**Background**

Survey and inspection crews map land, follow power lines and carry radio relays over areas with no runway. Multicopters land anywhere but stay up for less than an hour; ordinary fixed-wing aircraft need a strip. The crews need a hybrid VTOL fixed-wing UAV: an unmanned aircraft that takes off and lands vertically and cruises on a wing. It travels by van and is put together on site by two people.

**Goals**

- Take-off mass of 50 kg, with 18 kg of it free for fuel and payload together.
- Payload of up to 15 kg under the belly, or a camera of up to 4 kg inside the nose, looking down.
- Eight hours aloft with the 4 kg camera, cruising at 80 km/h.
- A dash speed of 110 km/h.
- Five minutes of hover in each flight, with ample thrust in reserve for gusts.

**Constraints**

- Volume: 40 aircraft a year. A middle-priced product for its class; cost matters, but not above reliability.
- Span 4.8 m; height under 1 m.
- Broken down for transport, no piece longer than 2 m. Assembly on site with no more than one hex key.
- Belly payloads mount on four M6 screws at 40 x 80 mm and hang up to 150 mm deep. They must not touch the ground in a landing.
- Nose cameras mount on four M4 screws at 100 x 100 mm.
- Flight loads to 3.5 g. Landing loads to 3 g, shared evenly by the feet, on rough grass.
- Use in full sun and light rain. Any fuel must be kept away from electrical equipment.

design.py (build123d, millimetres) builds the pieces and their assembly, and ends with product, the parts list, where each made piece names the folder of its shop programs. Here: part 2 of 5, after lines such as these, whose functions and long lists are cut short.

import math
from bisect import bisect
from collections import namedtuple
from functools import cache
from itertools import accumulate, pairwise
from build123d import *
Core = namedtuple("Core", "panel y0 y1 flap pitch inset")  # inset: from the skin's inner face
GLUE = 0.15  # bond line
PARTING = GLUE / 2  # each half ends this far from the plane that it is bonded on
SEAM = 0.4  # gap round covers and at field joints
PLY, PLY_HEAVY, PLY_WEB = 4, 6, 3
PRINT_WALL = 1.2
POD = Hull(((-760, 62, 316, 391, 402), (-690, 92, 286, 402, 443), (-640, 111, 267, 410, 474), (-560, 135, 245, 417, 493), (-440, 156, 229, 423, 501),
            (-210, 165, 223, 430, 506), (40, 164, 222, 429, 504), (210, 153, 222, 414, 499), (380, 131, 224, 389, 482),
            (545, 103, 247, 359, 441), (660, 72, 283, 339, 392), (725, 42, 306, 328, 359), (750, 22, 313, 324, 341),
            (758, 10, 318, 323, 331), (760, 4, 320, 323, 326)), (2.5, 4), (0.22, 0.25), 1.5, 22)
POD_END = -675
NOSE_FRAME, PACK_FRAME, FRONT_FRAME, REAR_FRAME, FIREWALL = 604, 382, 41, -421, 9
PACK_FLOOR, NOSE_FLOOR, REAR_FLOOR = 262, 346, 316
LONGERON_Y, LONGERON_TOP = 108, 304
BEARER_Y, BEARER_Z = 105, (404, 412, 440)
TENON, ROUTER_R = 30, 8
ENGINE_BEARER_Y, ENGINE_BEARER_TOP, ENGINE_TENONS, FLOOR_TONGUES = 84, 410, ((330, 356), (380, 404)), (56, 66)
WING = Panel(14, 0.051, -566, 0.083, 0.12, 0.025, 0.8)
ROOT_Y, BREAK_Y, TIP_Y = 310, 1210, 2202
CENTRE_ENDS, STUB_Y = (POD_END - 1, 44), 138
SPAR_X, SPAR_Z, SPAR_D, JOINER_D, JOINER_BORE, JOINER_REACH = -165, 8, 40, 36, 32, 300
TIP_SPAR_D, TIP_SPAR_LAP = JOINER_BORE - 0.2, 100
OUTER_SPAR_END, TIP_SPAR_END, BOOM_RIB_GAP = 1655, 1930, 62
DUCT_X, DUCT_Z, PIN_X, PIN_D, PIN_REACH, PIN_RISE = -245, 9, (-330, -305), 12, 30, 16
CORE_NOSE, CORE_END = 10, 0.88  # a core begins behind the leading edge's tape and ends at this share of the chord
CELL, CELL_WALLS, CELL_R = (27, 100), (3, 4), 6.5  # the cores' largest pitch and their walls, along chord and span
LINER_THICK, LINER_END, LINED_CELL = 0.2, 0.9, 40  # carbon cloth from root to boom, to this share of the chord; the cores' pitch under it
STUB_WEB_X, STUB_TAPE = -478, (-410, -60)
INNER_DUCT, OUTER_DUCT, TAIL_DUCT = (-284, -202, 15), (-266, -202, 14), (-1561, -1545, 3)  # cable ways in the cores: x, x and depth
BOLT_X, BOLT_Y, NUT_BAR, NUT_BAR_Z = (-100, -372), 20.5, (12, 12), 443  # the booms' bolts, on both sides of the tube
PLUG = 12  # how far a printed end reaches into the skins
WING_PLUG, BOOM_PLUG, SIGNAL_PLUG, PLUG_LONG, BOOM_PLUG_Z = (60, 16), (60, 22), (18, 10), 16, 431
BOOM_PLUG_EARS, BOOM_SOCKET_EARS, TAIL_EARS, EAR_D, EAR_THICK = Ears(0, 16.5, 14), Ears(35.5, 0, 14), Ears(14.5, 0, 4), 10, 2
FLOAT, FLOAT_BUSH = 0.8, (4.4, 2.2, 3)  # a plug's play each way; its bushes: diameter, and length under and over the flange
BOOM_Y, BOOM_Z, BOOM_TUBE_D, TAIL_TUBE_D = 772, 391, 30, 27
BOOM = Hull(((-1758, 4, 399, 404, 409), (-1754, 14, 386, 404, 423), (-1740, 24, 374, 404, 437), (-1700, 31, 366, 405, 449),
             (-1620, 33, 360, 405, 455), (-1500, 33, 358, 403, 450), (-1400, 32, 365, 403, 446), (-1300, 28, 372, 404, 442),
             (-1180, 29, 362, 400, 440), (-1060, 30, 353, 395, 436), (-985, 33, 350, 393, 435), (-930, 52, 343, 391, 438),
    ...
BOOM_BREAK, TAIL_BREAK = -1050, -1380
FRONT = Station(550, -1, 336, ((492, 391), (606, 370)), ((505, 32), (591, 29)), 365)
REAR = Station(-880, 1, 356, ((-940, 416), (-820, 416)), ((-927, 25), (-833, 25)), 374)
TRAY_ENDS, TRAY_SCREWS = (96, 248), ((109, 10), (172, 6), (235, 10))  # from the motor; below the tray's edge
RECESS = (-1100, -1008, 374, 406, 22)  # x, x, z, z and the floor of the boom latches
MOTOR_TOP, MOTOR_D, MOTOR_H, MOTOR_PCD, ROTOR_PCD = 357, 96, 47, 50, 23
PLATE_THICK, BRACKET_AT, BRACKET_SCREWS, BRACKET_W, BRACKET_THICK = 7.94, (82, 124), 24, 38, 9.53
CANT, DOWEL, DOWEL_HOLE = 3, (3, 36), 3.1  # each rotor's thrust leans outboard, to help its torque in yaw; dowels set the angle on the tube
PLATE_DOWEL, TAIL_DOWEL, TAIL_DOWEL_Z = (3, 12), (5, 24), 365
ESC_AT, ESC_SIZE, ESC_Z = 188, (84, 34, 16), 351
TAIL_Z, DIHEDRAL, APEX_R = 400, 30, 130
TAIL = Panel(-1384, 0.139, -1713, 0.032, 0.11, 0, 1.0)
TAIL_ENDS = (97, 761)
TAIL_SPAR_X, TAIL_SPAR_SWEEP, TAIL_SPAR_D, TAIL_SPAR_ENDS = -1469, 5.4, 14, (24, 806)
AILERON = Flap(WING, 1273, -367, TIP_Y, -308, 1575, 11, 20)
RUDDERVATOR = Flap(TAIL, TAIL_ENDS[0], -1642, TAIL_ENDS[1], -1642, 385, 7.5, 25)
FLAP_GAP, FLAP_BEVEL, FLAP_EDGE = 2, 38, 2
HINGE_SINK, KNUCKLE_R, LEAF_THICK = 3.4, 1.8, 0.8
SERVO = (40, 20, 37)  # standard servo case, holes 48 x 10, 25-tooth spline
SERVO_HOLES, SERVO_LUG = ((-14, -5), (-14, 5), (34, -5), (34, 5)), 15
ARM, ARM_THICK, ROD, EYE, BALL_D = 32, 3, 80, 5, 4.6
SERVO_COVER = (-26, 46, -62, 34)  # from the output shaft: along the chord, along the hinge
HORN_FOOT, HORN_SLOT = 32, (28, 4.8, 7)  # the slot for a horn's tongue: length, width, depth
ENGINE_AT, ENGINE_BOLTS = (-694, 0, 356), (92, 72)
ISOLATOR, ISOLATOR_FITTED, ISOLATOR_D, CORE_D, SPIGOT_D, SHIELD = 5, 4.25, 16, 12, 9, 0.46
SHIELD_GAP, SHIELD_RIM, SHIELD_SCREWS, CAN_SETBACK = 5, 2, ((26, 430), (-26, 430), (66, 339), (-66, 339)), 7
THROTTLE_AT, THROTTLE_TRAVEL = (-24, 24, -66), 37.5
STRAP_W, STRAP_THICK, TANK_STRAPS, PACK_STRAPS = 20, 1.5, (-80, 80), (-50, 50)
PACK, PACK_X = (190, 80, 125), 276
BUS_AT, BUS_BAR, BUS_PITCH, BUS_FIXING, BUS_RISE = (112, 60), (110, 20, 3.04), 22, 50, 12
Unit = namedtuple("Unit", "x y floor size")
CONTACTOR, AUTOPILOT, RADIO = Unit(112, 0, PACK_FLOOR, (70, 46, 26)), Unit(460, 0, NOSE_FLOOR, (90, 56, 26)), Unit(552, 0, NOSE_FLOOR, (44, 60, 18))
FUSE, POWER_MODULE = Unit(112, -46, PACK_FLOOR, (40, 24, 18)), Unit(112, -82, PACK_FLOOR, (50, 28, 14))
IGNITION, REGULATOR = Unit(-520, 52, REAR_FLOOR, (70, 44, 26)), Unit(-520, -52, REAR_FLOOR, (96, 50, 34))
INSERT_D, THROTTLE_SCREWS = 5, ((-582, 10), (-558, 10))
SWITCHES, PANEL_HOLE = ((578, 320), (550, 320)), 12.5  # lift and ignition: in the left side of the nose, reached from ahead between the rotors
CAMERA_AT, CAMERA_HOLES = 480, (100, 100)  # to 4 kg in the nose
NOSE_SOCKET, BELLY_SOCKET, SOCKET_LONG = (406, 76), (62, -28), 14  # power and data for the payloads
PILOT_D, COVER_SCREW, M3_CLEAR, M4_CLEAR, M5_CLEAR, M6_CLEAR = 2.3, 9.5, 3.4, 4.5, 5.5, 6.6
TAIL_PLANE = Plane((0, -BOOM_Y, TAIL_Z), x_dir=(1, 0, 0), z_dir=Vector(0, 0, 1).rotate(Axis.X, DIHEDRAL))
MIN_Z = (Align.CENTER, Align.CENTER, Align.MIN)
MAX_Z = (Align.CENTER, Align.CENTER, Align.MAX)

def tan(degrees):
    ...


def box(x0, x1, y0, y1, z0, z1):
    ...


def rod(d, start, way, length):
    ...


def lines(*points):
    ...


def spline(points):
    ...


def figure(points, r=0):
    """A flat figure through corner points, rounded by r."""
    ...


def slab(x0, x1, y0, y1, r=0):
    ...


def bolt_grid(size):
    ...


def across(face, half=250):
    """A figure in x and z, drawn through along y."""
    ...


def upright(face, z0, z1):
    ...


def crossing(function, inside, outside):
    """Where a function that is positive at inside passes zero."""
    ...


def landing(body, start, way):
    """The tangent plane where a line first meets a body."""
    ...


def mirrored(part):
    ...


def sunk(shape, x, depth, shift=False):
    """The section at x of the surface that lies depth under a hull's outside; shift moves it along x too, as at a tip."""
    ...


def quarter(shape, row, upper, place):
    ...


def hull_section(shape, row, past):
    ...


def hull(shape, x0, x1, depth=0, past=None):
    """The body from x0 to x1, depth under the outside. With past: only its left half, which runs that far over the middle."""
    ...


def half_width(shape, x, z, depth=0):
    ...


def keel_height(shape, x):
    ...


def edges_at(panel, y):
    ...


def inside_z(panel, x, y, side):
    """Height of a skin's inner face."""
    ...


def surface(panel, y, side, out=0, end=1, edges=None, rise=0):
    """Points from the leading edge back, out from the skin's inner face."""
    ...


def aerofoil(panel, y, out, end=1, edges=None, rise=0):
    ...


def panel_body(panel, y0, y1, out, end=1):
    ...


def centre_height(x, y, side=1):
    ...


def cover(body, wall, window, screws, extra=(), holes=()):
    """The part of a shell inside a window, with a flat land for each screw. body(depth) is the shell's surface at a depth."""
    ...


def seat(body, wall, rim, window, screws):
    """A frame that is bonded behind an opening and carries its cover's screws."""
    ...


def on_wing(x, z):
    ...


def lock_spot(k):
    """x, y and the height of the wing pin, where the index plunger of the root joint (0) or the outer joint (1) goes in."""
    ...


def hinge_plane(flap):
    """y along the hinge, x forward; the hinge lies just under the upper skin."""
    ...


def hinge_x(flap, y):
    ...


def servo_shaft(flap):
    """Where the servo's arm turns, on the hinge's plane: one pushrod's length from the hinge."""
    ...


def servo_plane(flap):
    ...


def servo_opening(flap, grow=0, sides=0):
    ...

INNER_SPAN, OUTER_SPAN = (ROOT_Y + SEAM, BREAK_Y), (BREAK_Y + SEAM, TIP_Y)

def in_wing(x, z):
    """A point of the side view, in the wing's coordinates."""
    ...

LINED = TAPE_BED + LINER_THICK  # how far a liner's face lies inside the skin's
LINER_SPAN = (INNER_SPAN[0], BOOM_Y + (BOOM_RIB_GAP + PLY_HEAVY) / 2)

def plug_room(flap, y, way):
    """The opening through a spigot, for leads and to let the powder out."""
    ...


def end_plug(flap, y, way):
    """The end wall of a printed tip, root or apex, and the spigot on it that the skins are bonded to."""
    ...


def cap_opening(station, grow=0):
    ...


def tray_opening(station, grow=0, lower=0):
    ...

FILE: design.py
def wing_underside(gap, y=BOOM_Y - 32):
    """The wing as seen from the side at the inboard edge of a boom."""
    lower = [on_wing(p.X, p.Z) for p in surface(WING, y, -1, WING.skin + gap)]
    x, z = lower[-1]
    return Face(Wire([spline(lower), *lines((x, z), (x - 2, z)), Edge.make_tangent_arc((x - 2, z), (-1, 0), (x - 6, z + 4)), *lines((x - 6, z + 4), (x - 6, 470), (lower[0][0], 470), lower[0])]))


def boom_openings():
    x0, x1, z0, z1, _ = RECESS
    bolts = [slab(x - 7, x + 7, *ends, 4) for x in BOLT_X for ends in ((300, BOLT_SEAT - 6), (SADDLE_POSTS, 470))]
    stations = [face for s in (FRONT, REAR) for face in (cap_opening(s), tray_opening(s), slab(s.x - MOTOR_D / 2 - 4, s.x + MOTOR_D / 2 + 4, 300, s.sill, 4))]
    keys = [slab(x - 5, x + 5, 300, round(keel_height(BOOM, x)) + 5, 4) for x in BRACKET_X[::2]]  # under the screws of each motor's first bracket
    return [wing_underside(SEAM), slab(x0, x1, z0, z1, 5), *bolts, *stations, *keys]


@cache
def make_boom_half_left():
    tip = BOOM.rows[-1][0]
    with BuildPart() as shell:
        add(hull(BOOM, BOOM_BREAK, tip, 0, 0))
        split(bisect_by=Plane.XZ.offset(-PARTING), keep=Keep.BOTTOM)
        add(hull(BOOM, BOOM_BREAK - 5, tip, BOOM.wall, 2), mode=Mode.SUBTRACT)
        add([across(opening) for opening in boom_openings()], mode=Mode.SUBTRACT)
    return shell.part


def make_boom_half_right():
    return mirrored(make_boom_half_left())


def nacelle(station):
    x0, x1 = sorted((station.x - station.way * 78, station.x + station.way * (TRAY_ENDS[1] + 18)))
    return lambda depth: hull(BOOM, x0, x1, depth)


@cache
def cap_screws(station):
    return [landing(nacelle(station)(0), (x, side * y, 500), (0, 0, -1)) for x, y in station.cap_screws for side in (1, -1)]


@cache
def tray_screws(station):
    return [landing(nacelle(station)(0), (station.x + station.way * d, side * 100, station.tray_top - drop), (0, -side, 0)) for d, drop in TRAY_SCREWS for side in (1, -1)]


def motor_cap(station):
    return cover(nacelle(station), BOOM.wall, across(cap_opening(station, -SEAM)), cap_screws(station))


def cap_seat(station):
    (x0, z0), (x1, z1) = station.cap
    window = upright(slab(x0 + 21, x1 - 21, -36, 36, 12), 340, 470)
    return seat(nacelle(station), BOOM.wall, across(cap_opening(station, 6)), window, cap_screws(station))


def esc_screws(station):
    return [(station.x + station.way * ESC_AT + dx, y) for dx, y in ((-ESC_SIZE[0] / 2 - 5, 12), (ESC_SIZE[0] / 2 + 5, -12))]


def esc_tray(station):
    """The cover under a boom, with posts for the speed controller and slots for its cooling air."""
    middle, body = station.x + station.way * ESC_AT, nacelle(station)
    posts = [(rod(7.5, (x, y, ESC_Z), (0, 0, -1), 30) & body(0.6)).fuse(rod(6.5, (x, y, ESC_Z), (0, 0, -1), 8.5)) for x, y in esc_screws(station)]
    pilots = [rod(PILOT_D, (x, y, ESC_Z), (0, 0, -1), 30) for x, y in esc_screws(station)]
    vents = [upright(slab(middle - 28, middle + 28, y - 2, y + 2, 1.5), 300, ESC_Z) for y in (-8, 0, 8)]
    return cover(body, BOOM.wall, across(tray_opening(station, -SEAM)), tray_screws(station), posts, pilots + vents)


def tray_seat(station):
    x0, x1 = sorted(station.x + station.way * d for d in TRAY_ENDS)
    window = upright(slab(x0 + 3, x1 - 3, -19, 19, 3), 300, 400)
    cradle = station.x + station.way * (TRAY_ENDS[1] + 3)
    with BuildPart() as frame:
        add(seat(nacelle(station), BOOM.wall, across(tray_opening(station, 6)), window, tray_screws(station)))
        add(box(cradle - 2, cradle + 2, -6, 6, 300, BOOM_Z - 10) & nacelle(station)(BOOM.wall + 1))
        add(rod(BOOM_TUBE_D + GLUE, (cradle - 9, 0, BOOM_Z), (1, 0, 0), 18), mode=Mode.SUBTRACT)
    return frame.part


def make_front_cap():
    return motor_cap(FRONT)


def make_rear_cap():
    return motor_cap(REAR)


def make_front_cap_seat():
    return cap_seat(FRONT)


def make_rear_cap_seat():
    return cap_seat(REAR)


def make_front_tray():
    return esc_tray(FRONT)


def make_rear_tray():
    return esc_tray(REAR)


def make_front_tray_seat():
    return tray_seat(FRONT)


def make_rear_tray_seat():
    return tray_seat(REAR)


LATCH_SCREWS = [(BOOM_BREAK + dx, z) for dx in (-40, 32) for z in (BOOM_Z - 9.5, BOOM_Z + 9.5)]
TAIL_PLUG_Z = BOOM_Z + 28


def boom_end(x0, x1, face, depth):
    """The solid end of a boom at the tail joint. The dowel under the tube takes the tail's twist; the plug lies free in its pocket, on two screws."""
    _, _, z0, z1, _ = RECESS
    inward, floor, room = (1 if face == x0 else -1, 0, 0), TAIL_EARS.depth + EAR_THICK, FLOAT + 0.2
    plane = Plane((face, 0, TAIL_PLUG_Z), x_dir=(0, 1, 0), z_dir=inward)
    with BuildPart() as end:
        add(box(x0 - 1, x1 + 1, -40, 40, z0 - 2, z1 + 3).fuse(box(face - 3, face + 3, -40, 40, 300, 470)))
        with BuildSketch(plane):
            SlotCenterPoint((0, 0), TAIL_EARS[:2], EAR_D + 2 * room + 3)
        extrude(amount=floor + 2)
        with Locations(plane), Locations(*ear_spots(TAIL_EARS)):
            Cylinder(3.75, floor + 8, align=MIN_Z)
        add(rod(TAIL_DOWEL[0] + 10, (face, 0, TAIL_DOWEL_Z), inward, TAIL_DOWEL[1] / 2 + 3))
        add(hull(BOOM, x0, x1, depth), mode=Mode.INTERSECT)
        with BuildSketch(plane):
            SlotCenterPoint((0, 0), TAIL_EARS[:2], EAR_D + 2 * room)
        extrude(amount=floor, mode=Mode.SUBTRACT)
        with Locations(plane):
            Box(SIGNAL_PLUG[0] + 2 * room, SIGNAL_PLUG[1] + 2 * room, PLUG_LONG, align=MIN_Z, mode=Mode.SUBTRACT)
            with Locations(*ear_spots(TAIL_EARS)):
                Cylinder(PILOT_D / 2, floor + 8, align=MIN_Z, mode=Mode.SUBTRACT)
        with Locations(Plane((face, 0, TAIL_DOWEL_Z), z_dir=inward)):
            Cylinder(TAIL_DOWEL[0] / 2 + GLUE, TAIL_DOWEL[1] / 2 + GLUE, align=MIN_Z, mode=Mode.SUBTRACT)
            Cone(TAIL_DOWEL[0] / 2 + GLUE + 1, TAIL_DOWEL[0] / 2 + GLUE, 1, align=MIN_Z, mode=Mode.SUBTRACT)
    return end.part


def latch_recesses():
    x0, x1, z0, z1, floor = RECESS
    pockets = [Pos(0, side * (floor + 10), 0) * across(slab(x0, x1, z0, z1, 5), 10) for side in (1, -1)]
    return pockets + [rod(PILOT_D, (x, side * (floor + 1), z), (0, -side, 0), 10) for x, z in LATCH_SCREWS for side in (1, -1)]


def make_boom_coupler():
    with BuildPart() as coupler:
        add(boom_end(BOOM_BREAK, RECESS[1] + 5, BOOM_BREAK, BOOM.wall + GLUE))
        add([*latch_recesses(), rod(BOOM_TUBE_D + 0.3, (BOOM_BREAK - 1, 0, BOOM_Z), (1, 0, 0), 80)], mode=Mode.SUBTRACT)
    return coupler.part


def make_tail_neck():
    """The tail boom is printed in two lengths."""
    face = BOOM_BREAK - SEAM
    with BuildPart() as neck:
        add(hull(BOOM, TAIL_BREAK, face))
        add(hull(BOOM, TAIL_BREAK + 3, face + 2, PRINT_WALL), mode=Mode.SUBTRACT)
        add(boom_end(RECESS[0] - 3, face, face, 0.6))
        spigot, bore = (Face(hull_section(BOOM, sunk(BOOM, TAIL_BREAK, depth), None)) for depth in (PRINT_WALL + GLUE, 2 * PRINT_WALL + GLUE))
        extrude(spigot, PLUG, (-1, 0, 0))
        extrude(bore, PLUG, (-1, 0, 0), mode=Mode.SUBTRACT)
        add([rod(TAIL_TUBE_D + 0.3, (TAIL_BREAK - 20, 0, BOOM_Z), (1, 0, 0), 400), rod(16, (TAIL_BREAK - 5, 0, TAIL_PLUG_Z + 4), (1, 0, 0), 10), *latch_recesses()], mode=Mode.SUBTRACT)
    return neck.part


TAIL_SPAR = Plane((TAIL_SPAR_X, 0, 0), z_dir=Vector(0, 1, 0).rotate(Axis.Z, TAIL_SPAR_SWEEP), x_dir=(0, 0, 1))
TAIL_TUBE_END = -1500


def along_spar(d, start, end):
    return rod(d, TAIL_SPAR.from_local_coords((0, 0, start)), TAIL_SPAR.z_dir, end - start)


@cache
def make_tail_root_right():
    """The end of the tail boom, with the root of the tail panel on it."""
    tip, root, spar = BOOM.rows[0][0], TAIL_ENDS[0], TAIL_SPAR_ENDS[0]
    on_boom = lambda solid: solid.moved(Pos(0, BOOM_Y, 0) * TAIL_PLANE.location)
    with BuildPart() as end:
        add(hull(BOOM, tip, TAIL_BREAK - GLUE))
        add(on_boom(panel_body(TAIL, 16, root - GLUE, TAIL.skin)))
        add(hull(BOOM, tip, TAIL_BREAK + 2, PRINT_WALL), mode=Mode.SUBTRACT)
        add(on_boom(panel_body(TAIL, 12, root - 1, TAIL.skin - PRINT_WALL, 0.94)), mode=Mode.SUBTRACT)
        add(on_boom(end_plug(RUDDERVATOR, root, 1)))
        add(on_boom(plug_room(RUDDERVATOR, root, 1)), mode=Mode.SUBTRACT)
        add(hull(BOOM, TAIL_TUBE_END - 3, TAIL_TUBE_END + 2, 0.6))
        add(rod(TAIL_TUBE_D + 4, (TAIL_TUBE_END, 0, BOOM_Z), (1, 0, 0), 70))
        add(on_boom(along_spar(TAIL_SPAR_D + 4, 0, root + PLUG - 1)))
        add(on_boom(box(TAIL_SPAR_X - 11, TAIL_SPAR_X - 8, root - 4, root + PLUG - 1, -16.2, 16.2)))
        add([rod(TAIL_TUBE_D + 0.3, (TAIL_TUBE_END, 0, BOOM_Z), (1, 0, 0), 90), on_boom(along_spar(TAIL_SPAR_D + 0.3, spar, root + 30)),
             rod(22, (TAIL_TUBE_END - 5, 0, TAIL_PLUG_Z + 6), (1, 0, 0), 9), rod(8, (TAIL_TUBE_END - 5, 0, BOOM_Z - 22), (1, 0, 0), 9)], mode=Mode.SUBTRACT)
    return end.part


def make_tail_root_left():
    return mirrored(make_tail_root_right())


def apex_body(start, out, end):
    """The bend between the tail panels, from start on one to start on the other."""
    straight = BOOM_Y / math.cos(math.radians(DIHEDRAL)) - APEX_R * tan(DIHEDRAL)
    pivot = Axis(TAIL_PLANE.from_local_coords((0, straight, -APEX_R)), (1, 0, 0))
    right = [aerofoil(TAIL, start + (straight - start) * k / 3, out, end).moved(TAIL_PLANE.location) for k in range(3)]
    bend = [aerofoil(TAIL, straight, out, end, edges_at(TAIL, straight + 34 * (1 - (k / 3 - 1) ** 2))).moved(TAIL_PLANE.location).rotate(pivot, -DIHEDRAL * k / 3) for k in range(7)]
    left = [aerofoil(TAIL, 2 * straight - y, out, end, edges_at(TAIL, y)).moved(TAIL_PLANE.location).rotate(pivot, -2 * DIHEDRAL) for y in (start + (straight - start) * k / 3 for k in (2, 1, 0))]
    return Solid.make_loft(right + bend + left)


def make_tail_apex():
    top, spar = TAIL_ENDS[1], TAIL_SPAR_ENDS[1]
    both = lambda solid: [solid.moved(TAIL_PLANE.location), solid.moved(TAIL_PLANE.location).mirror(Plane.XZ)]
    with BuildPart() as apex:
        add(apex_body(top + GLUE, TAIL.skin, 1))
        add(apex_body(top + 1, TAIL.skin - PRINT_WALL, 0.93), mode=Mode.SUBTRACT)
        add(both(end_plug(RUDDERVATOR, top, -1)))
        add(both(plug_room(RUDDERVATOR, top, -1)), mode=Mode.SUBTRACT)
        add(both(along_spar(TAIL_SPAR_D + 4, top - PLUG + 6, spar + 2)))
        add(both(box(-10.9, 10.9, -1.5, 1.5, top - PLUG + 6, spar).moved(TAIL_SPAR.location)))
        add(both(along_spar(TAIL_SPAR_D + 0.3, top - 30, spar)), mode=Mode.SUBTRACT)
    return apex.part


# ---------------------------------------------------------------- ribs, webs and foam cores, all

def flat_piece(outline, thick, holes=(), cuts=()):
    """A piece cut from sheet: its outline, less round holes (x, y, d) and other figures."""
    with BuildPart() as piece:
        with BuildSketch():
            add(outline)
            for x, y, d in holes:
                with Locations((x, y)):
                    Circle(d / 2, mode=Mode.SUBTRACT)
            for figure_cut in cuts:
                add(figure_cut, mode=Mode.SUBTRACT)
        extrude(amount=thick / 2, both=True)
    return piece.part


def rib_outline(panel, y, thick, inset=GLUE):
    upper, lower = ([(p.X, p.Z) for p in surface(panel, y + thick / 2, side, -inset, 0.92)] for side in (1, -1))
    return Face(Wire([spline(upper[:0:-1] + lower), *lines(lower[-1], upper[-1])]))


def rib_window(panel, y, x0, x1, rim=7):
    return figure([(x, inside_z(panel, x, y, side) - side * rim) for x, side in ((x0, -1), (x1, -1), (x1, 1), (x0, 1))], 3)


def ahead_of_core(y):
    """A rib's nose gives way to the leading edge's tape."""
    return slab(edges_at(WING, y)[0] - CORE_NOSE, 60, -60, 60)


def level_window(x0, x1, z0, z1):
    """A window in a rib whose sides are level and plumb on the ground."""
    return figure([in_wing(x, z) for x, z in ((x0, z0), (x1, z0), (x1, z1), (x0, z1))])


def plug_window(size):
    return slab(DUCT_X - size[0] / 2 - GLUE, DUCT_X + size[0] / 2 + GLUE, DUCT_Z - size[1] / 2 - GLUE, DUCT_Z + size[1] / 2 + GLUE)


def pin_hole(k, play):
    return PIN_X[k], lock_spot(k)[2], PIN_D + play


CENTRE_RIB_Y, ROOT_RIB_Y, BREAK_RIB_Y, OUTER_RIB_Y = ROOT_Y - PLY_HEAVY / 2, INNER_SPAN[0] + PLY_HEAVY / 2, BREAK_Y - PLY_HEAVY / 2, OUTER_SPAN[0] + PLY_HEAVY / 2
BOOM_RIB_Y = (BOOM_Y - BOOM_RIB_GAP / 2, BOOM_Y + BOOM_RIB_GAP / 2)
CLOSING_RIB_Y, BRIDGE_W, BRIDGE_Z = AILERON.y0 - PLY / 2, 88, BOOM_PLUG_Z + PLUG_LONG


def inner_rib(y, thick, holes, cuts):
    return flat_piece(rib_outline(WING, y, thick, GLUE + LINED * (y < LINER_SPAN[1])), thick, [(SPAR_X, SPAR_Z, SPAR_D + 2 * GLUE), *holes], [ahead_of_core(y), *cuts])


def nose_window(y):
    return rib_window(WING, y, -120, edges_at(WING, y)[0] - 30)


def make_centre_rib():
    return flat_piece(rib_outline(WING, CENTRE_RIB_Y + 6, PLY_HEAVY), PLY_HEAVY, [(SPAR_X, SPAR_Z, JOINER_D + 2 * GLUE), pin_hole(0, 0.6)], [plug_window(WING_PLUG), nose_window(CENTRE_RIB_Y)])


def make_root_rib():
    return inner_rib(ROOT_RIB_Y, PLY_HEAVY, [pin_hole(0, 0.2)], [plug_window(WING_PLUG), nose_window(ROOT_RIB_Y)])


def boom_rib(y):
    wide, high = (size / 2 + GLUE for size in NUT_BAR)
    bars = [level_window(x - wide, x + wide, NUT_BAR_Z - high, NUT_BAR_Z + high) for x in BOLT_X]
    rear, front = DUCT_X - BRIDGE_W / 2 - GLUE, DUCT_X + BRIDGE_W / 2 + GLUE
    lead = level_window(front - 13, front - 3, BRIDGE_Z, BRIDGE_Z + PLY + 6)  # for the outer panel's lead, over the bridge
    return inner_rib(y, PLY_HEAVY, [], [*bars, level_window(rear, front, BRIDGE_Z - 10, BRIDGE_Z + PLY + GLUE), lead])


def make_socket_bridge():
    """It lies in the windows of both boom ribs and carries the socket for the boom's plug, which is screwed to it from below."""
    return flat_piece(slab(-BRIDGE_W / 2, BRIDGE_W / 2, -NUT_BAR_LONG / 2, NUT_BAR_LONG / 2), PLY, [(x, y, INSERT_D + 0.1) for x, y in ear_spots(BOOM_SOCKET_EARS)])


def make_inner_boom_rib():
    return boom_rib(BOOM_RIB_Y[0])


def make_outer_boom_rib():
    return boom_rib(BOOM_RIB_Y[1])


def make_break_rib():
    return inner_rib(BREAK_RIB_Y, PLY_HEAVY, [pin_hole(1, 0.6)], [plug_window(SIGNAL_PLUG), nose_window(BREAK_RIB_Y)])


def make_outer_root_rib():
    return flat_piece(rib_outline(WING, OUTER_RIB_Y, PLY_HEAVY), PLY_HEAVY, [(SPAR_X, SPAR_Z, JOINER_D + 2 * GLUE), pin_hole(1, 0.2)], [ahead_of_core(OUTER_RIB_Y), plug_window(SIGNAL_PLUG), nose_window(OUTER_RIB_Y)])


def make_closing_rib():
    return flat_piece(rib_outline(WING, CLOSING_RIB_Y, PLY), PLY, cuts=[slab(hinge_x(AILERON, CLOSING_RIB_Y - PLY / 2) + KNUCKLE_R - GLUE, 50, -60, 60)])


def web(y0, y1, height, steps=4):
    """A shear web between the skins; height(y, side) is the skin's inner face."""
    upper, lower = ([(y, height(y, side) - side * GLUE) for y in (y0 + (y1 - y0) * k / steps for k in range(steps + 1))] for side in (1, -1))
    outline = Face(Wire([spline(lower), *lines(lower[-1], upper[-1]), spline(upper[::-1]), *lines(upper[0], lower[0])]))
    return flat_piece(outline, PLY_WEB)


def hinge_web(flap, start):
    def height(y, side):
        spot = hinge_plane(flap).from_local_coords((KNUCKLE_R, y, 0))
        return inside_z(flap.panel, spot.X, spot.Y, side) - spot.Z
    return web(start, hinge_length(flap) - 0.3, height)


def hinge_length(flap):
    return math.hypot(flap.y1 - flap.y0, flap.x1 - flap.x0)


def make_aileron_web():
    return hinge_web(AILERON, OUTER_RIB_Y + PLY_HEAVY / 2 - AILERON.y0 + 0.4)


def make_tail_web():
    return hinge_web(RUDDERVATOR, 0.3)


# The skins are bonded to lattices of rigid foam, 150 kg/m3, in halves that meet on the chord plane.
# Over a cell the wing's skin buckles at 9 MPa; 3.5 g puts 4 MPa in it, and 35 K of sun on the ground 6 MPa at most.
# A lined skin is over three times as stiff in bending, and spans the wider cells of the root cores.
ROOT_CORE = Core(WING, INNER_SPAN[0] + PLUG_LONG + 2, BOOM_RIB_Y[0] - PLY_HEAVY / 2 - GLUE, None, LINED_CELL, LINED + GLUE)
MIDDLE_CORE = Core(WING, BOOM_RIB_Y[1] + PLY_HEAVY / 2 + GLUE, BREAK_Y - PIN_REACH - PLY_HEAVY, None, CELL[0], GLUE)
OUTER_CORE = Core(WING, OUTER_SPAN[0] + PLUG_LONG + 2, TIP_Y - PLUG - 1, AILERON, CELL[0], GLUE)
TAIL_CORE = Core(TAIL, TAIL_ENDS[0] + PLUG + 1, TAIL_ENDS[1] - PLUG - 1, RUDDERVATOR, CELL[0], GLUE)
GLUE_POCKET, OVERRUN = 22, 12


def core_plan(core):
    ends = [(y, *edges_at(core.panel, y)) for y in (core.y0, core.y1)]
    rear = [(hinge_x(core.flap, y) + KNUCKLE_R + PLY_WEB + GLUE if core.flap else nose - CORE_END * (nose - tail), y) for y, nose, tail in ends]
    return [*((nose - CORE_NOSE, y) for y, nose, _ in ends), *rear[::-1]]


@cache
def core_cells(core):
    """The windows, which go through both halves, row by row along the span."""
    (nose0, y0), (nose1, y1), (rear1, _), (rear0, _) = core_plan(core)
    (web, tie), rows, cells = CELL_WALLS, math.ceil((y1 - y0) / CELL[1]), []

    def chord_x(y, share):
        nose, rear = (a + (b - a) * (y - y0) / (y1 - y0) for a, b in ((nose0, nose1), (rear0, rear1)))
        return rear + (nose - rear - web) * share

    for start, end in pairwise(y0 + (y1 - y0 - tie) * k / rows for k in range(rows + 1)):
        count = math.ceil((chord_x(start, 1) - chord_x(start, 0)) / core.pitch)
        for aft, fore in pairwise(k / count for k in range(count + 1)):
            cells.append(figure([(chord_x(y, share) + wall, y) for y, share, wall in ((start + tie, aft, web), (start + tie, fore, 0), (end, fore, 0), (end, aft, web))], CELL_R))
    return cells


def core_grooves(core):
    """The spars' beds: diameter, and both ends of the axis."""
    y0, y1 = core.y0 - OVERRUN, core.y1 + OVERRUN
    if core is TAIL_CORE:
        return [(TAIL_SPAR_D + 2 * GLUE, *(Vector(TAIL_SPAR_X - y * tan(TAIL_SPAR_SWEEP), y, 0) for y in (y0, y1)))]
    spars = [(JOINER_D, y0, OUTER_SPAR_END + 1), (TIP_SPAR_D, OUTER_SPAR_END + 1, TIP_SPAR_END + 1)] if core is OUTER_CORE else [(SPAR_D, y0, y1)]
    return [(d + 2 * GLUE, Vector(SPAR_X, a, SPAR_Z), Vector(SPAR_X, b, SPAR_Z)) for d, a, b in spars]


def core_pockets(core, side):
    """Each pocket's plan and depth, from the chord plane."""
    x0, x1, depth = TAIL_DUCT if core is TAIL_CORE else OUTER_DUCT if core is OUTER_CORE else INNER_DUCT
    end = core.flap.servo_y if core is TAIL_CORE else core.y1 + OVERRUN
    pockets = {"cable way": (slab(x0, x1, core.y0 - OVERRUN, end, 7), depth)} if side > 0 else {}
    if core.flap:
        pockets["servo bay"] = (servo_opening(core.flap, 7), 18)
    if core is OUTER_CORE:
        for name, y in (("outer", OUTER_SPAR_END), ("tip", TIP_SPAR_END)):
            pockets[f"glue pocket at the {name} spar's end"] = (slab(SPAR_X - 26, SPAR_X + 26, y - 2, y + GLUE_POCKET, 7), 31 if side > 0 else 15)
    return pockets


@cache
def core_half(core, side):
    with BuildPart() as half:
        add(panel_body(core.panel, core.y0 - 1, core.y1 + 1, -core.inset, 0.92))
        for d, start, end in core_grooves(core):
            add(rod(d, start, end - start, (end - start).length), mode=Mode.SUBTRACT)
            if side * start.Z > 0:
                add(box(start.X - d / 2, start.X + d / 2, start.Y, end.Y, -1, start.Z), mode=Mode.SUBTRACT)
        for plan, depth in core_pockets(core, side).values():
            add(upright(plan, -side, side * depth), mode=Mode.SUBTRACT)
        add(upright(Face(figure(core_plan(core)).outer_wire(), [cell.outer_wire() for cell in core_cells(core)]), side * PARTING, side * 60), mode=Mode.INTERSECT)
    return half.part


def rear_web_plane():
    """The middle of the web behind the root cores: y along their rear edge, x forward."""
    outer, inner = (Vector(corner) for corner in core_plan(ROOT_CORE)[2:])
    forward = (outer - inner).cross(Vector(0, 0, 1)).normalized()
    return Plane(inner - forward * (GLUE + PLY_WEB / 2), x_dir=forward, z_dir=(0, 0, 1))


def make_rear_web():
    plane = rear_web_plane()

    def height(y, side):
        spot = plane.from_local_coords((-PLY_WEB / 2, y, 0))
        return inside_z(WING, spot.X, spot.Y, side) - side * LINED
    return web(*((y - plane.origin.Y) / plane.y_dir.Y for y in (ROOT_RIB_Y + PLY_HEAVY / 2 + GLUE, ROOT_CORE.y1)), height)


def make_stub_web():
    """It carries the torsion box on to the pod, and takes the shear off the seam at the trailing edge."""
    return web(STUB_Y + 2, ROOT_Y - PLY_HEAVY - GLUE, lambda y, side: centre_height(STUB_WEB_X - PLY_WEB / 2, y, side), 24)


def make_root_upper_core_left():
    return core_half(ROOT_CORE, 1)


def make_root_upper_core_right():
    return mirrored(make_root_upper_core_left())


def make_root_lower_core_left():
    return core_half(ROOT_CORE, -1)


def make_root_lower_core_right():
    return mirrored(make_root_lower_core_left())


def make_middle_upper_core_left():
    return core_half(MIDDLE_CORE, 1)


def make_middle_upper_core_right():
    return mirrored(make_middle_upper_core_left())


def make_middle_lower_core_left():
    return core_half(MIDDLE_CORE, -1)


def make_middle_lower_core_right():
    return mirrored(make_middle_lower_core_left())


def make_outer_upper_core_left():
    return core_half(OUTER_CORE, 1)


def make_outer_upper_core_right():
    return mirrored(make_outer_upper_core_left())


def make_outer_lower_core_left():
    return core_half(OUTER_CORE, -1)


def make_outer_lower_core_right():
    return mirrored(make_outer_lower_core_left())


def make_tail_core_right():
    """The upper half of the right panel; turned over, the lower half of the left one."""
    return core_half(TAIL_CORE, 1)


def make_tail_core_left():
    return mirrored(make_tail_core_right())


# ---------------------------------------------------------------- control surfaces

FLAP_TOP, FLAP_NOSE = 3.2, -2  # the flat upper face and the land at the nose, from the hinge


@cache
def flap_plane(flap):
    """The hinge's plane, turned so that the control surface's upper face is level."""
    plane, y = hinge_plane(flap), (flap.y0 + flap.y1) / 2
    edge = Vector(edges_at(flap.panel, y)[1] - flap.panel.skin, y, FLAP_EDGE / 2)
    turned = lambda angle: Plane(plane.location * Rot(0, -angle, 0))
    return turned(crossing(lambda angle: FLAP_TOP - turned(angle).to_local_coords(edge).Z, -25, 25))


@cache
def flap_corners(flap):
    """The plan: nose at y0, nose at y1, trailing edge at y1, trailing edge at y0."""
    ys, plane = (flap.y0 + FLAP_GAP, flap.y1 - FLAP_GAP), flap_plane(flap)
    nose = [(FLAP_NOSE, plane.to_local_coords(Vector(hinge_x(flap, y), y, hinge_plane(flap).origin.Z)).Y) for y in ys]
    edge = [plane.to_local_coords(Vector(edges_at(flap.panel, y)[1] - flap.panel.skin, y, 0)) for y in ys[::-1]]
    return nose + [(p.X, p.Y) for p in edge]

@cache
def flap_faces(flap):
    """The underside and the bevel of the nose, each facing out of the surface."""
    _, _, outer, inner = (Vector(x, y, FLAP_TOP - FLAP_EDGE) for x, y in flap_corners(flap))
    y = (flap.y0 + flap.y1) / 2
    low = flap_plane(flap).to_local_coords(Vector(hinge_x(flap, y), y, inside_z(flap.panel, hinge_x(flap, y), y, -1) - flap.panel.skin))
    bevel = Vector(1, 0, 0).rotate(Axis.Y, FLAP_BEVEL)
    return Plane(inner, z_dir=(outer - inner).cross(low - inner)), Plane(-bevel * KNUCKLE_R, z_dir=bevel)


def under_flap(flap, x, y):
    under = flap_faces(flap)[0]
    return under.origin.Z - (under.z_dir.X * (x - under.origin.X) + under.z_dir.Y * (y - under.origin.Y)) / under.z_dir.Z


@cache
def horn_slot(flap):
    """The middle of the floor of the slot for the horn's tongue; the horn's foot begins 3 behind the bevel."""
    y, bevel = servo_shaft(flap).Y + ARM_THICK / 2, flap_faces(flap)[1]
    x = round(crossing(lambda x: (Vector(x, y, under_flap(flap, x, y)) - bevel.origin).dot(bevel.z_dir), 0, -40)) - 3 - HORN_FOOT / 2
    return Vector(x, y, min(round(under_flap(flap, x, y) + HORN_SLOT[2]), 0))


@cache
def control_surface(flap):
    with BuildPart() as wedge:
        with BuildSketch(Plane.XY.offset(FLAP_TOP)):
            Polygon(*flap_corners(flap), align=None)
        extrude(amount=40, dir=(0, 0, -1))
        for face in flap_faces(flap):
            split(bisect_by=face, keep=Keep.BOTTOM)
        with BuildSketch(Plane.XY.offset(horn_slot(flap).Z)), Locations(tuple(horn_slot(flap))[:2]):
            SlotOverall(*HORN_SLOT[:2])
        extrude(amount=-30, mode=Mode.SUBTRACT)
    return wedge.part


def make_aileron_left():
    return control_surface(AILERON)


def make_aileron_right():
    return mirrored(make_aileron_left())


def make_ruddervator_right():
    return control_surface(RUDDERVATOR)


def make_ruddervator_left():
    return mirrored(make_ruddervator_right())


def flap_tilt(flap):
    return hinge_plane(flap).x_dir.get_angle(flap_plane(flap).x_dir)


def piano_hinge(flap, moving, knuckles=13):
    """One leaf of a pinned hinge: the fixed one on the web, with the pin; the moving one on the bevel."""
    length = hinge_length(flap) - 30
    pitch, side = length / knuckles, -1 if moving else 1
    with BuildPart() as leaf:
        add(box(side * (KNUCKLE_R - LEAF_THICK), side * (KNUCKLE_R - 0.05), -length / 2, length / 2, -flap.leaf, 0).rotate(Axis.Y, (FLAP_BEVEL - flap_tilt(flap)) * moving))
        for k in range(knuckles):
            own, y = k % 2 == moving, -length / 2 + k * pitch
            add(rod(2 * KNUCKLE_R + (-0.1 if own else 0.4), (0, y + (0.1 if own else -0.1), 0), (0, 1, 0), pitch + (-0.2 if own else 0.2)), mode=Mode.ADD if own else Mode.SUBTRACT)
        add(rod(1.6 + 0.1 * moving, (0, -length / 2 + 0.1, 0), (0, 1, 0), length - 0.2), mode=Mode.SUBTRACT if moving else Mode.ADD)
    return leaf.part


def horn(flap):
    """A blade on a foot, whose tongue is bonded in a slot of the bare wood; its eye lies one arm's length under the hinge."""
    slot, (long, wide, deep) = horn_slot(flap), HORN_SLOT
    to_hinge = Rot(0, -flap_tilt(flap), 0)
    start, end = ((to_hinge * Pos(x, 0, under_flap(flap, x, slot.Y) - GLUE)).position for x in (slot.X + HORN_FOOT / 2, slot.X - HORN_FOOT / 2))
    with BuildPart() as part:
        with BuildSketch(Plane(to_hinge).offset(slot.Z - 2 * GLUE)), Locations((slot.X, 0)):
            SlotOverall(long - 2 * GLUE, wide - 2 * GLUE)
        extrude(amount=-2 * deep)
        split(bisect_by=Plane(start - Vector(0, 0, 1), z_dir=(start - end).cross(Vector(0, 1, 0))), keep=Keep.TOP)
        with BuildSketch(Plane.XZ):
            Polygon((start.X, start.Z), (end.X, end.Z), (end.X, end.Z - 2), (start.X, start.Z - 2), align=None)
        extrude(amount=8, both=True)
        with BuildSketch(Plane.XZ):
            Polygon((start.X, start.Z - 1), (end.X + 2, end.Z - 1.4), (-2.5, -ARM - 3.7), (1.5, -ARM + 4.2), (start.X + 4, start.Z - 7), align=None)
            with Locations((0, -ARM)):
                Circle(4.5)
                Circle(1.6, mode=Mode.SUBTRACT)
        extrude(amount=ARM_THICK / 2, both=True)
    return part.part


def make_aileron_horn():
    return horn(AILERON)


def make_tail_horn():
    return horn(RUDDERVATOR)


def servo_bay(flap):
    return lambda depth: panel_body(flap.panel, flap.servo_y - 110, flap.servo_y + 90, PRINT_WALL - depth, 0.8)


@cache
def servo_cover_screws(flap):
    x0, x1, y0, y1 = SERVO_COVER
    return [landing(servo_bay(flap)(0), servo_plane(flap).from_local_coords((x, y, -60)), (0, 0, 1)) for x in (x0 + 10, x1 - 10) for y in (y0 + 7, y1 - 7)]


def servo_posts(floor):
    """The two posts that a servo's lugs are screwed to, and their pilot holes; y is along its shaft."""
    posts = [box(x0, x1, -SERVO_LUG - 10, -SERVO_LUG, floor, SERVO[1] / 2 - 1) for x0, x1 in ((-18, -10.3), (30.3, 38))]
    return posts, [rod(PILOT_D, (x, -SERVO_LUG + 1, z), (0, -1, 0), 9.5) for x, z in SERVO_HOLES]


def blister(inset):
    """Half an egg over the servo's arm, open to the rear."""
    rows = [(x, math.sqrt(1 - (x / (44 - inset)) ** 2)) for x in (-18 - inset, -9, 0, 9, 18, 26, 33, 38.5 - inset, 42.5 - inset)]
    egg = Solid.make_loft([Wire([Edge.make_ellipse(f * (ARM - inset), f * (15 - inset), Plane((x - 2, 4.5, -9), x_dir=(0, 0, 1), z_dir=(1, 0, 0)))]) for x, f in rows])
    return egg & box(-60, 60, -40, 40, -60, -8)


@cache
def servo_cover(flap):
    body, wall, place = servo_bay(flap), PRINT_WALL, servo_plane(flap).location
    posts, pilots = servo_posts(-30)
    fairing = blister(0).moved(place).cut(body(wall - 0.4))
    hollow = blister(PRINT_WALL).moved(place)
    key_hole = rod(7, (0, 8, -ARM), (0, 1, 0), 20)
    return cover(body, wall, upright(servo_opening(flap, -SEAM), -60, -1), servo_cover_screws(flap), [*(post.moved(place) & body(0.4) for post in posts), fairing],
                 [hollow, *(hole.moved(place) for hole in (*pilots, key_hole))])


@cache
def servo_seat(flap):
    return seat(servo_bay(flap), PRINT_WALL, upright(servo_opening(flap, 6), -60, -1), upright(servo_opening(flap, -4, -9), -60, 10), servo_cover_screws(flap))


def make_wing_servo_cover_left():
    return servo_cover(AILERON)


def make_wing_servo_cover_right():
    return mirrored(servo_cover(AILERON))


def make_tail_servo_cover_right():
    return servo_cover(RUDDERVATOR)


def make_tail_servo_cover_left():
    return mirrored(servo_cover(RUDDERVATOR))


def make_wing_servo_seat_left():
    return servo_seat(AILERON)


def make_wing_servo_seat_right():
    return mirrored(servo_seat(AILERON))


def make_tail_servo_seat_right():
    return servo_seat(RUDDERVATOR)


def make_tail_servo_seat_left():
    return mirrored(servo_seat(RUDDERVATOR))


# ---------------------------------------------------------------- joints of wing and booms, all

PIN_LONG, PIN_COLLAR, PIN_LOCK = 36, (20, 3), PLY_HEAVY + SEAM + PIN_REACH - 10
PIN_GROOVE, SOCKET_FLOOR, SOCKET_BORE, END_BREAK = (7, 4.2), 13.5, PIN_D + 0.3, 0.6  # the groove: root diameter, width
PLUNGER_THREAD, PLUNGER_STROKE, NUT_FLOOR = (8, 0.75, 7), 4, 2  # the thread: diameter, pitch, length
NUT_BAR_LONG, BOOM_BOLT, BOOM_WASHER, BOLT_SLEEVE = BOOM_RIB_GAP + PLY_HEAVY, 70, 1, (8, 5.4)
BOLT_SEAT = NUT_BAR_Z + NUT_BAR[1] / 2 + 1 - BOOM_BOLT  # under the bolts' heads
SLEEVE_SEAT = (BOLT_SLEEVE[0] + 0.1, 3, 0.5)  # its counterbore in the nut bar: diameter, depth, lead-in
SLEEVE_LONG = NUT_BAR_Z - NUT_BAR[1] / 2 + SLEEVE_SEAT[1] - BOLT_SEAT - BOOM_WASHER
SADDLE_LONG, SADDLE_CHANNEL, SADDLE_POSTS, SADDLE_DOWEL = 24, 413, 418, 8


def make_wing_pin():
    """The index plunger drops into its groove, whichever way the pin is turned."""
    with BuildPart() as pin:
        with BuildSketch(Plane.XZ):
            Polygon((0, -PIN_COLLAR[1]), (PIN_COLLAR[0] / 2, -PIN_COLLAR[1]), (PIN_COLLAR[0] / 2, 0), (PIN_D / 2, 0), (PIN_D / 2, PIN_LONG - 1), (PIN_D / 2 - 1, PIN_LONG), (0, PIN_LONG), align=None)
            with Locations((PIN_GROOVE[0] / 2, PIN_LOCK)):
                Rectangle(PIN_D, PIN_GROOVE[1], align=(Align.MIN, Align.CENTER), mode=Mode.SUBTRACT)
        revolve(axis=Axis.Z)
        chamfer(pin.edges().group_by(Axis.Z)[0], END_BREAK)
    return pin.part


def make_pin_socket():
    """The index plunger screws into a thin nut, which slides into a slot under the bore."""
    long, (flats, high) = 2 * (PIN_REACH - 10 - PLY_HEAVY) - 0.2, NUTS[PLUNGER_THREAD[0]]
    with BuildPart() as socket:
        with BuildSketch(Plane.XZ), Locations((0, -SOCKET_FLOOR)):
            RectangleRounded(22, 23, 2, align=(Align.CENTER, Align.MIN))
        extrude(amount=long / 2, both=True)
        with BuildSketch(Plane.XZ.offset(-long / 2)), Locations((0, -SOCKET_FLOOR)):
            RectangleRounded(50, 28, 2, align=(Align.CENTER, Align.MIN))  # the flange that is bonded to the rib
        extrude(amount=3)
        Cylinder(SOCKET_BORE / 2, long, rotation=(90, 0, 0), mode=Mode.SUBTRACT)
        chamfer(socket.edges().filter_by(GeomType.CIRCLE).filter_by(lambda e: e.radius > 4), END_BREAK)
        Cylinder(PLUNGER_THREAD[0] / 2 + 0.2, SOCKET_FLOOR, align=MAX_Z, mode=Mode.SUBTRACT)
        with BuildSketch(Plane.XY.offset(NUT_FLOOR - SOCKET_FLOOR)):
            RegularPolygon(flats / 2 + GLUE, 6, major_radius=False, rotation=90)
            Rectangle(flats + 2 * GLUE, long, align=(Align.CENTER, Align.MAX))
        extrude(amount=high + 2 * GLUE, mode=Mode.SUBTRACT)
    return socket.part


def make_nut_bar():
    """It lies in square holes of both boom ribs, which keep its threads plumb; it is bonded there with a master boom bolted on."""
    d, deep, lead = SLEEVE_SEAT
    with BuildPart() as bar:
        Box(NUT_BAR[0], NUT_BAR_LONG, NUT_BAR[1])
        with Locations(*((0, side * BOLT_Y, -NUT_BAR[1] / 2) for side in (1, -1))):
            Cylinder(2.5, NUT_BAR[1], align=MIN_Z, mode=Mode.SUBTRACT)  # M5
            Cylinder(d / 2, deep, align=MIN_Z, mode=Mode.SUBTRACT)
            Cone(d / 2 + lead, d / 2, lead, align=MIN_Z, mode=Mode.SUBTRACT)
    return bar.part


def make_bolt_sleeve():
    """A hollow dowel that locates the boom. The bolt clamps it into the nut bar, so that no plastic and no carbon bears the preload."""
    return sleeve(*BOLT_SLEEVE, SLEEVE_LONG)


def saddle(k):
    """Bonded round the boom's tube and two sleeves; the leads pass over the tube, between the sleeves."""
    x, half = BOLT_X[k], SADDLE_LONG / 2
    with BuildPart() as block:
        add([box(x - half, x + half, -40, 40, BOLT_SEAT + BOOM_WASHER, 450), box(x - half, x + half, -14.5, 14.5, 340, 450)])
        add(hull(BOOM, x - 20, x + 20, BOOM.wall + GLUE), mode=Mode.INTERSECT)
        add(box(x - 6, x + 6, -25.8, 25.8, SADDLE_CHANNEL, 450))
        add(across(wing_underside(GLUE, BOOM_Y - 26)), mode=Mode.SUBTRACT)
        add([box(x - 20, x + 20, -14, 14, SADDLE_CHANNEL, 460), box(x - 20, x + 20, -11.5, 11.5, 362, 371)], mode=Mode.SUBTRACT)
        add([rod(BOOM_TUBE_D + 2 * GLUE, (x - 20, 0, BOOM_Z), (1, 0, 0), 40), rod(DOWEL_HOLE, (x + SADDLE_DOWEL, -40, BOOM_Z), (0, 1, 0), 80),
             *(rod(BOLT_SLEEVE[0] + 2 * GLUE, (x, side * BOLT_Y, 370), (0, 0, 1), 90) for side in (1, -1))], mode=Mode.SUBTRACT)
    return block.part


def make_plug_cradle():
    """Bonded and doweled on the boom's tube, whose axis is x; the boom's plug floats on it."""
    top, (_, y, _) = BOOM_PLUG_Z - SEAM - PLUG_LONG - BOOM_Z, BOOM_PLUG_EARS
    with BuildPart() as cradle:
        add([box(-20, 20, -BOOM_PLUG[1] / 2, BOOM_PLUG[1] / 2, top - 3, top), box(-5, 5, -y - 4, y + 4, top - 9, top), rod(BRACKET_W, (-5, 0, 0), (1, 0, 0), 10)])
        add([rod(BOOM_TUBE_D + 2 * GLUE, (-6, 0, 0), (1, 0, 0), 12), rod(DOWEL_HOLE, (0, -BRACKET_W, 0), (0, 1, 0), 2 * BRACKET_W),
             *(rod(PILOT_D, (0, side * y, top), (0, 0, -1), 8) for side in (1, -1))], mode=Mode.SUBTRACT)
    return cradle.part


def make_front_saddle():
    return saddle(0)


def make_rear_saddle():
    return saddle(1)


def bolt_circle(pcd):
    return [tuple(Vector(pcd / 2, 0).rotate(Axis.Z, 45 + 90 * k))[:2] for k in range(4)]


def bracket_holes():
    return [(x, side * BRACKET_SCREWS / 2) for x in BRACKET_AT for side in (1, -1)]


def plate_holes():
    return [*((x, y, M4_CLEAR) for x, y in bolt_circle(MOTOR_PCD) + bracket_holes()), *((x, 0, DOWEL_HOLE) for x in BRACKET_AT)]


def motor_plate(holes):
    end, half = BRACKET_AT[1] + 6.5, BRACKET_W / 2 - 1
    with BuildSketch() as outline:
        Circle(32)
        Polygon((8, -30.5), (BRACKET_AT[0] + 6, -half), (end, -half), (end, half), (BRACKET_AT[0] + 6, half), (8, 30.5), align=None)
        fillet(outline.vertices().group_by(Axis.X)[-1], 3)
    return flat_piece(outline.sketch.face(), PLATE_THICK, [(0, 0, 32), (41, 0, 24), (sum(BRACKET_AT) / 2 + 2, 0, 18), *holes])


def make_motor_plate():
    """A dowel in each bracket locates it. At the first bracket, hover puts 30 MPa in it and the rotor's hub moment in transition as much again."""
    return motor_plate(plate_holes())


BRACKET_FOOT, BRACKET_TAP, BRACKET_DOWEL = BOOM_Z - MOTOR_TOP - PLATE_THICK, 9.5, 7.5


def make_motor_bracket():
    with BuildPart() as bracket:
        with BuildSketch():
            Circle(BRACKET_W / 2)
            Rectangle(BRACKET_W, BRACKET_FOOT, align=(Align.CENTER, Align.MAX))
            Circle(BOOM_TUBE_D / 2 + GLUE, mode=Mode.SUBTRACT)
        extrude(amount=BRACKET_THICK / 2, both=True)
        with Locations(Plane.XZ.offset(BRACKET_FOOT)), Locations((BRACKET_SCREWS / 2, 0), (-BRACKET_SCREWS / 2, 0)):
            Cylinder(2, BRACKET_TAP, align=MAX_Z, mode=Mode.SUBTRACT)  # M4
            Cylinder(1.65, BRACKET_TAP + 2, align=MAX_Z, mode=Mode.SUBTRACT)
        with Locations(Plane.XZ.offset(BRACKET_FOOT)):
            Cylinder(DOWEL_HOLE / 2, BRACKET_DOWEL, align=MAX_Z, mode=Mode.SUBTRACT)
        with Locations(Rot(0, 0, CANT)):
            Cylinder(DOWEL_HOLE / 2, 2 * BRACKET_W, rotation=(0, 90, 0), mode=Mode.SUBTRACT)
    return bracket.part


# ---------------------------------------------------------------- frames and floors of the pod, all

def frame_outline(x, thick):
    a, b = (sunk(POD, x + dx, POD.wall + GLUE) for dx in (-thick / 2, thick / 2))
    row = (x, min(a[1], b[1]), max(a[2], b[2]), min(a, b, key=lambda r: r[1])[3], min(a[4], b[4]))
    return Face(Wire([quarter(POD, row, upper, lambda y, z: Vector(side * y, z)) for upper, side in ((False, 1), (True, 1), (True, -1), (False, -1))]))


def frame_bevel(x, thick):
    """The two edges of a frame's bevel: on its smaller face, and two thirds of the way to the other."""
    return [Pos(0, 0, dx) * frame_outline(x + dx, 0) for dx in (math.copysign(thick, x) * share for share in (1 / 2, -1 / 6))]


def bevelled_frame(x, thick, holes=(), cuts=()):
    """A frame where the pod tapers: its edge is bevelled to lie on the shell."""
    small, large = frame_bevel(x, thick)
    with BuildPart() as frame:
        loft([small, large], ruled=True)
        extrude(large, thick / 3, (0, 0, -x))
        add([*(rod(d, (y, z, -thick), (0, 0, 1), 2 * thick) for y, z, d in holes), *(upright(face, -thick, thick) for cut in cuts for face in cut.faces())], mode=Mode.SUBTRACT)
    return frame.part


def mortises(y, floor):
    return [slab(side * y - TENON / 2 - GLUE, side * y + TENON / 2 + GLUE, floor - PLY - GLUE, floor + GLUE) for side in (1, -1)]


def bearer_mortises():
    return [slab(side * BEARER_Y - PLY_HEAVY / 2 - GLUE, side * BEARER_Y + PLY_HEAVY / 2 + GLUE, BEARER_Z[1] - GLUE, BEARER_Z[2] + GLUE) for side in (1, -1)]


def longeron_notches():
    return [slab(*sorted((side * (LONGERON_Y - GLUE), side * 200)), LONGERON_TOP - PLY - GLUE, LONGERON_TOP + GLUE) for side in (1, -1)]


def stub_notches(z0, z1):
    return [slab(*sorted((side * (STUB_Y - 1), side * 200)), z0, z1) for side in (1, -1)]


NOSE_TENONS, PACK_TENONS, REAR_TENONS, SIDE_DUCT = 40, 58, 75, (128, 378)
FIREWALL_X, LEAD_HOLE, SENSOR_HOLE, FUEL_HOLE = POD_END + FIREWALL / 2, (70, 362), 418, (-22, 300)
GROMMETS = {8: ((0, SENSOR_HOLE), FUEL_HOLE), 14: (LEAD_HOLE, (-LEAD_HOLE[0], LEAD_HOLE[1]))}  # holes in the firewall, by diameter
PITOT_HOLE, SWITCH_WAY, REAR_FLOOR_END = (560, -56), (564, 50), -592
THROTTLE = Vector(ENGINE_AT) + Vector(THROTTLE_AT)


def engine_mortises(z0, z1):
    return [slab(side * ENGINE_BEARER_Y - PLY / 2 - GLUE, side * ENGINE_BEARER_Y + PLY / 2 + GLUE, z0 - GLUE, z1 + GLUE) for side in (1, -1)]


def make_nose_frame():
    return bevelled_frame(NOSE_FRAME, PLY_HEAVY, cuts=[slab(-200, 200, 200, NOSE_FLOOR - 20), slab(-48, 48, NOSE_FLOOR + 12, NOSE_FLOOR + 48, 12), *mortises(NOSE_TENONS, NOSE_FLOOR)])


def make_pack_frame():
    windows = [slab(-80, 80, PACK_FLOOR + 16, NOSE_FLOOR - 20, 14), slab(-104, 104, NOSE_FLOOR + 14, 560, 16), slab(-200, 200, 432, 560)]
    return bevelled_frame(PACK_FRAME, PLY_HEAVY, cuts=[*windows, *mortises(NOSE_TENONS, NOSE_FLOOR), *mortises(PACK_TENONS, PACK_FLOOR)])


def make_front_frame():
    """It shuts the fuel bay off from the packs; its two ducts are stopped with sealant round the leads."""
    ducts = [slab(side * SIDE_DUCT[0] - 17, side * SIDE_DUCT[0] + 17, SIDE_DUCT[1] - 28, SIDE_DUCT[1] + 28, 12) for side in (1, -1)]
    return flat_piece(frame_outline(FRONT_FRAME, PLY_HEAVY), PLY_HEAVY,
                      cuts=[*ducts, *stub_notches(440, 457), *bearer_mortises(), *mortises(PACK_TENONS, PACK_FLOOR), *longeron_notches()])


def make_rear_frame():
    """It shuts the fuel bay off from the ignition and the regulator; its two holes are stopped with sealant round the leads, and the feed hose passes over its top."""
    holes = [(side * (SIDE_DUCT[0] - 4), SIDE_DUCT[1], 30) for side in (1, -1)]
    return flat_piece(frame_outline(REAR_FRAME, PLY_HEAVY), PLY_HEAVY, holes,
                      [slab(-200, 200, BEARER_Z[2] + 12, 560), slab(-80, 80, BEARER_Z[1] + 12, 560, 20), *stub_notches(417, 560), *bearer_mortises(), *longeron_notches(),
                       *mortises(REAR_TENONS, REAR_FLOOR), *(slot for ends in ENGINE_TENONS for slot in engine_mortises(*ends))])


def make_longeron():
    """Bonded to the pod's side over the tank's hatch, it takes the keel's place between the frames."""
    rear, front = REAR_FRAME - PLY_HEAVY / 2, FRONT_FRAME + PLY_HEAVY / 2
    edge = [(x, half_width(POD, x, LONGERON_TOP - PLY, POD.wall + GLUE)) for x in (rear + (front - rear) * k / 8 for k in range(9))]
    return flat_piece(Face(Wire([spline(edge[::-1]), *lines(edge[0], (rear, LONGERON_Y), (front, LONGERON_Y), edge[-1])])), PLY)


def rod_slot(grow=0):
    y, z = THROTTLE.Y + ARM_THICK + EYE / 2, THROTTLE.Z + ARM
    return slab(y - 5 - grow, y + 5 + grow, z - 13 - grow, z + 7 + grow, 4)


def firewall_mortises():
    """For the rear floor's tongues and the engine bearers; their round ends run past the tenons' corners."""
    wide, (low, high), (inner, outer) = PLY + 2 * GLUE, ENGINE_TENONS[1], FLOOR_TONGUES
    with BuildSketch() as slots:
        with GridLocations(inner + outer, 0, 2, 1), Locations((0, REAR_FLOOR - PLY / 2)):
            SlotCenterToCenter(outer - inner, wide)
        with GridLocations(2 * ENGINE_BEARER_Y, 0, 2, 1), Locations((0, (low + high) / 2)):
            SlotCenterToCenter(high - low, wide, 90)
    return slots.sketch.faces()


def make_firewall():
    holes = [*((y, ENGINE_AT[2] + z, CORE_D) for y, z in bolt_grid(ENGINE_BOLTS)), *((y, z, d) for d, places in GROMMETS.items() for y, z in places)]
    under_skin = frame_outline(FIREWALL_X, FIREWALL + 3)
    reliefs = slab(-200, 200, on_wing(POD_END, 0)[1] - 2, 560).cut(under_skin)
    with BuildPart() as wall:
        add(bevelled_frame(FIREWALL_X, FIREWALL, holes, [rod_slot(), reliefs, *firewall_mortises()]))
        add([rod(PILOT_D, (y, z, -FIREWALL / 2), (0, 0, 1), FIREWALL - 1) for y, z in SHIELD_SCREWS], mode=Mode.SUBTRACT)
    return wall.part


def make_engine_bearer():
    """With the rear floor's tongues, two of these tie the firewall to the rear frame."""
    rear, front, (low, high) = POD_END + FIREWALL, REAR_FRAME - PLY_HEAVY / 2, ENGINE_TENONS[1]
    with BuildSketch() as outline:
        Polygon((rear, ENGINE_BEARER_TOP), (rear, low - 6), (REAR_FLOOR_END, REAR_FLOOR + GLUE), (front, REAR_FLOOR + GLUE), (front, ENGINE_BEARER_TOP), align=None)
        add([slab(POD_END, rear, low, high), *(slab(front, front + PLY_HEAVY, *ends) for ends in ENGINE_TENONS)])
    return flat_piece(outline.sketch.face(), PLY, cuts=[slab(-522, front - 16, REAR_FLOOR + 12, 394, 14), slab(-600, -540, 346, 394, 14)])


def make_wing_bearer():
    low, tenon0, tenon1 = BEARER_Z
    rear, front = REAR_FRAME + PLY_HEAVY / 2, FRONT_FRAME - PLY_HEAVY / 2
    top = [on_wing(x, centre_height(x, BEARER_Y + PLY_HEAVY / 2) - 2 * GLUE) for x in range(-429, 47, 25)]
    arch = Face(Wire([spline(top[::-1]), *lines(top[0], (top[0][0], low), (top[-1][0], low), top[-1])]))
    ends = [slab(x0, x1, z0, z1) for x0, x1 in ((-450, rear), (front, 90)) for z0, z1 in ((300, tenon0), (tenon1, 560))]
    windows = [slab(-385, -230, 422, 462, 14), slab(-110, 10, 422, 466, 14), slab(-450, rear - PLY_HEAVY, 300, 560), slab(front + PLY_HEAVY, 90, 300, 560)]
    return flat_piece(arch, PLY_HEAVY, [(*on_wing(SPAR_X, SPAR_Z), JOINER_D + 2 * GLUE)], ends + windows)


def floor(x0, x1, top, tenons, holes=(), cuts=()):
    """A floor whose edges follow the pod; tenons: y and length at the rear, and at the front."""
    xs = [x0 + (x1 - x0) * k / 6 for k in range(7)]
    left, right = ([(x, side * (min(half_width(POD, x, z, POD.wall + GLUE) for z in (top - PLY, top)))) for x in xs] for side in (1, -1))
    with BuildSketch() as outline:
        add(Face(Wire([spline(right), *lines(right[-1], left[-1]), spline(left[::-1]), *lines(left[0], right[0])])))
        for x, (y, long) in zip((x0, x1), tenons):
            if long:
                with Locations((x, y), (x, -y)):
                    Rectangle(2 * long, TENON)
    return flat_piece(outline.sketch.face(), PLY, holes, cuts)


def ears(unit):
    return [(unit.x + side * (unit.size[0] / 2 + 5), unit.y) for side in (1, -1)]


BUS = Unit(*BUS_AT, PACK_FLOOR, (BUS_BAR[0] + 2, BUS_BAR[1] + 4, BUS_RISE))
UNITS = (CONTACTOR, FUSE, POWER_MODULE, BUS, AUTOPILOT, RADIO, IGNITION, REGULATOR)
PACK_STRAP_Y = PACK[1] + 3


def ear_holes(top):
    return [(x, y, INSERT_D + 0.1) for unit in UNITS if unit.floor == top for x, y in ears(unit)]


def strap_slots(x, offsets, y):
    return [slab(x + dx - STRAP_W / 2 - 2, x + dx + STRAP_W / 2 + 2, side * (y + 1) - 2.5, side * (y + 1) + 2.5, 1.5) for dx in offsets for side in (1, -1)]


def make_nose_floor():
    camera = [(CAMERA_AT + x, y, M4_CLEAR) for x, y in bolt_grid(CAMERA_HOLES)]  # four M4
    return floor(PACK_FRAME + PLY_HEAVY / 2, NOSE_FRAME - PLY_HEAVY / 2, NOSE_FLOOR, ((NOSE_TENONS, PLY_HEAVY),) * 2,
                 [*ear_holes(NOSE_FLOOR), *camera, (*PITOT_HOLE, 18), (*SWITCH_WAY, 22), (*NOSE_SOCKET, PANEL_HOLE)])


def make_pack_floor():
    return floor(FRONT_FRAME + PLY_HEAVY / 2, PACK_FRAME - PLY_HEAVY / 2, PACK_FLOOR, ((PACK_TENONS, PLY_HEAVY),) * 2,
                 [*ear_holes(PACK_FLOOR), (*BELLY_SOCKET, 8)], strap_slots(PACK_X, PACK_STRAPS, PACK_STRAP_Y))
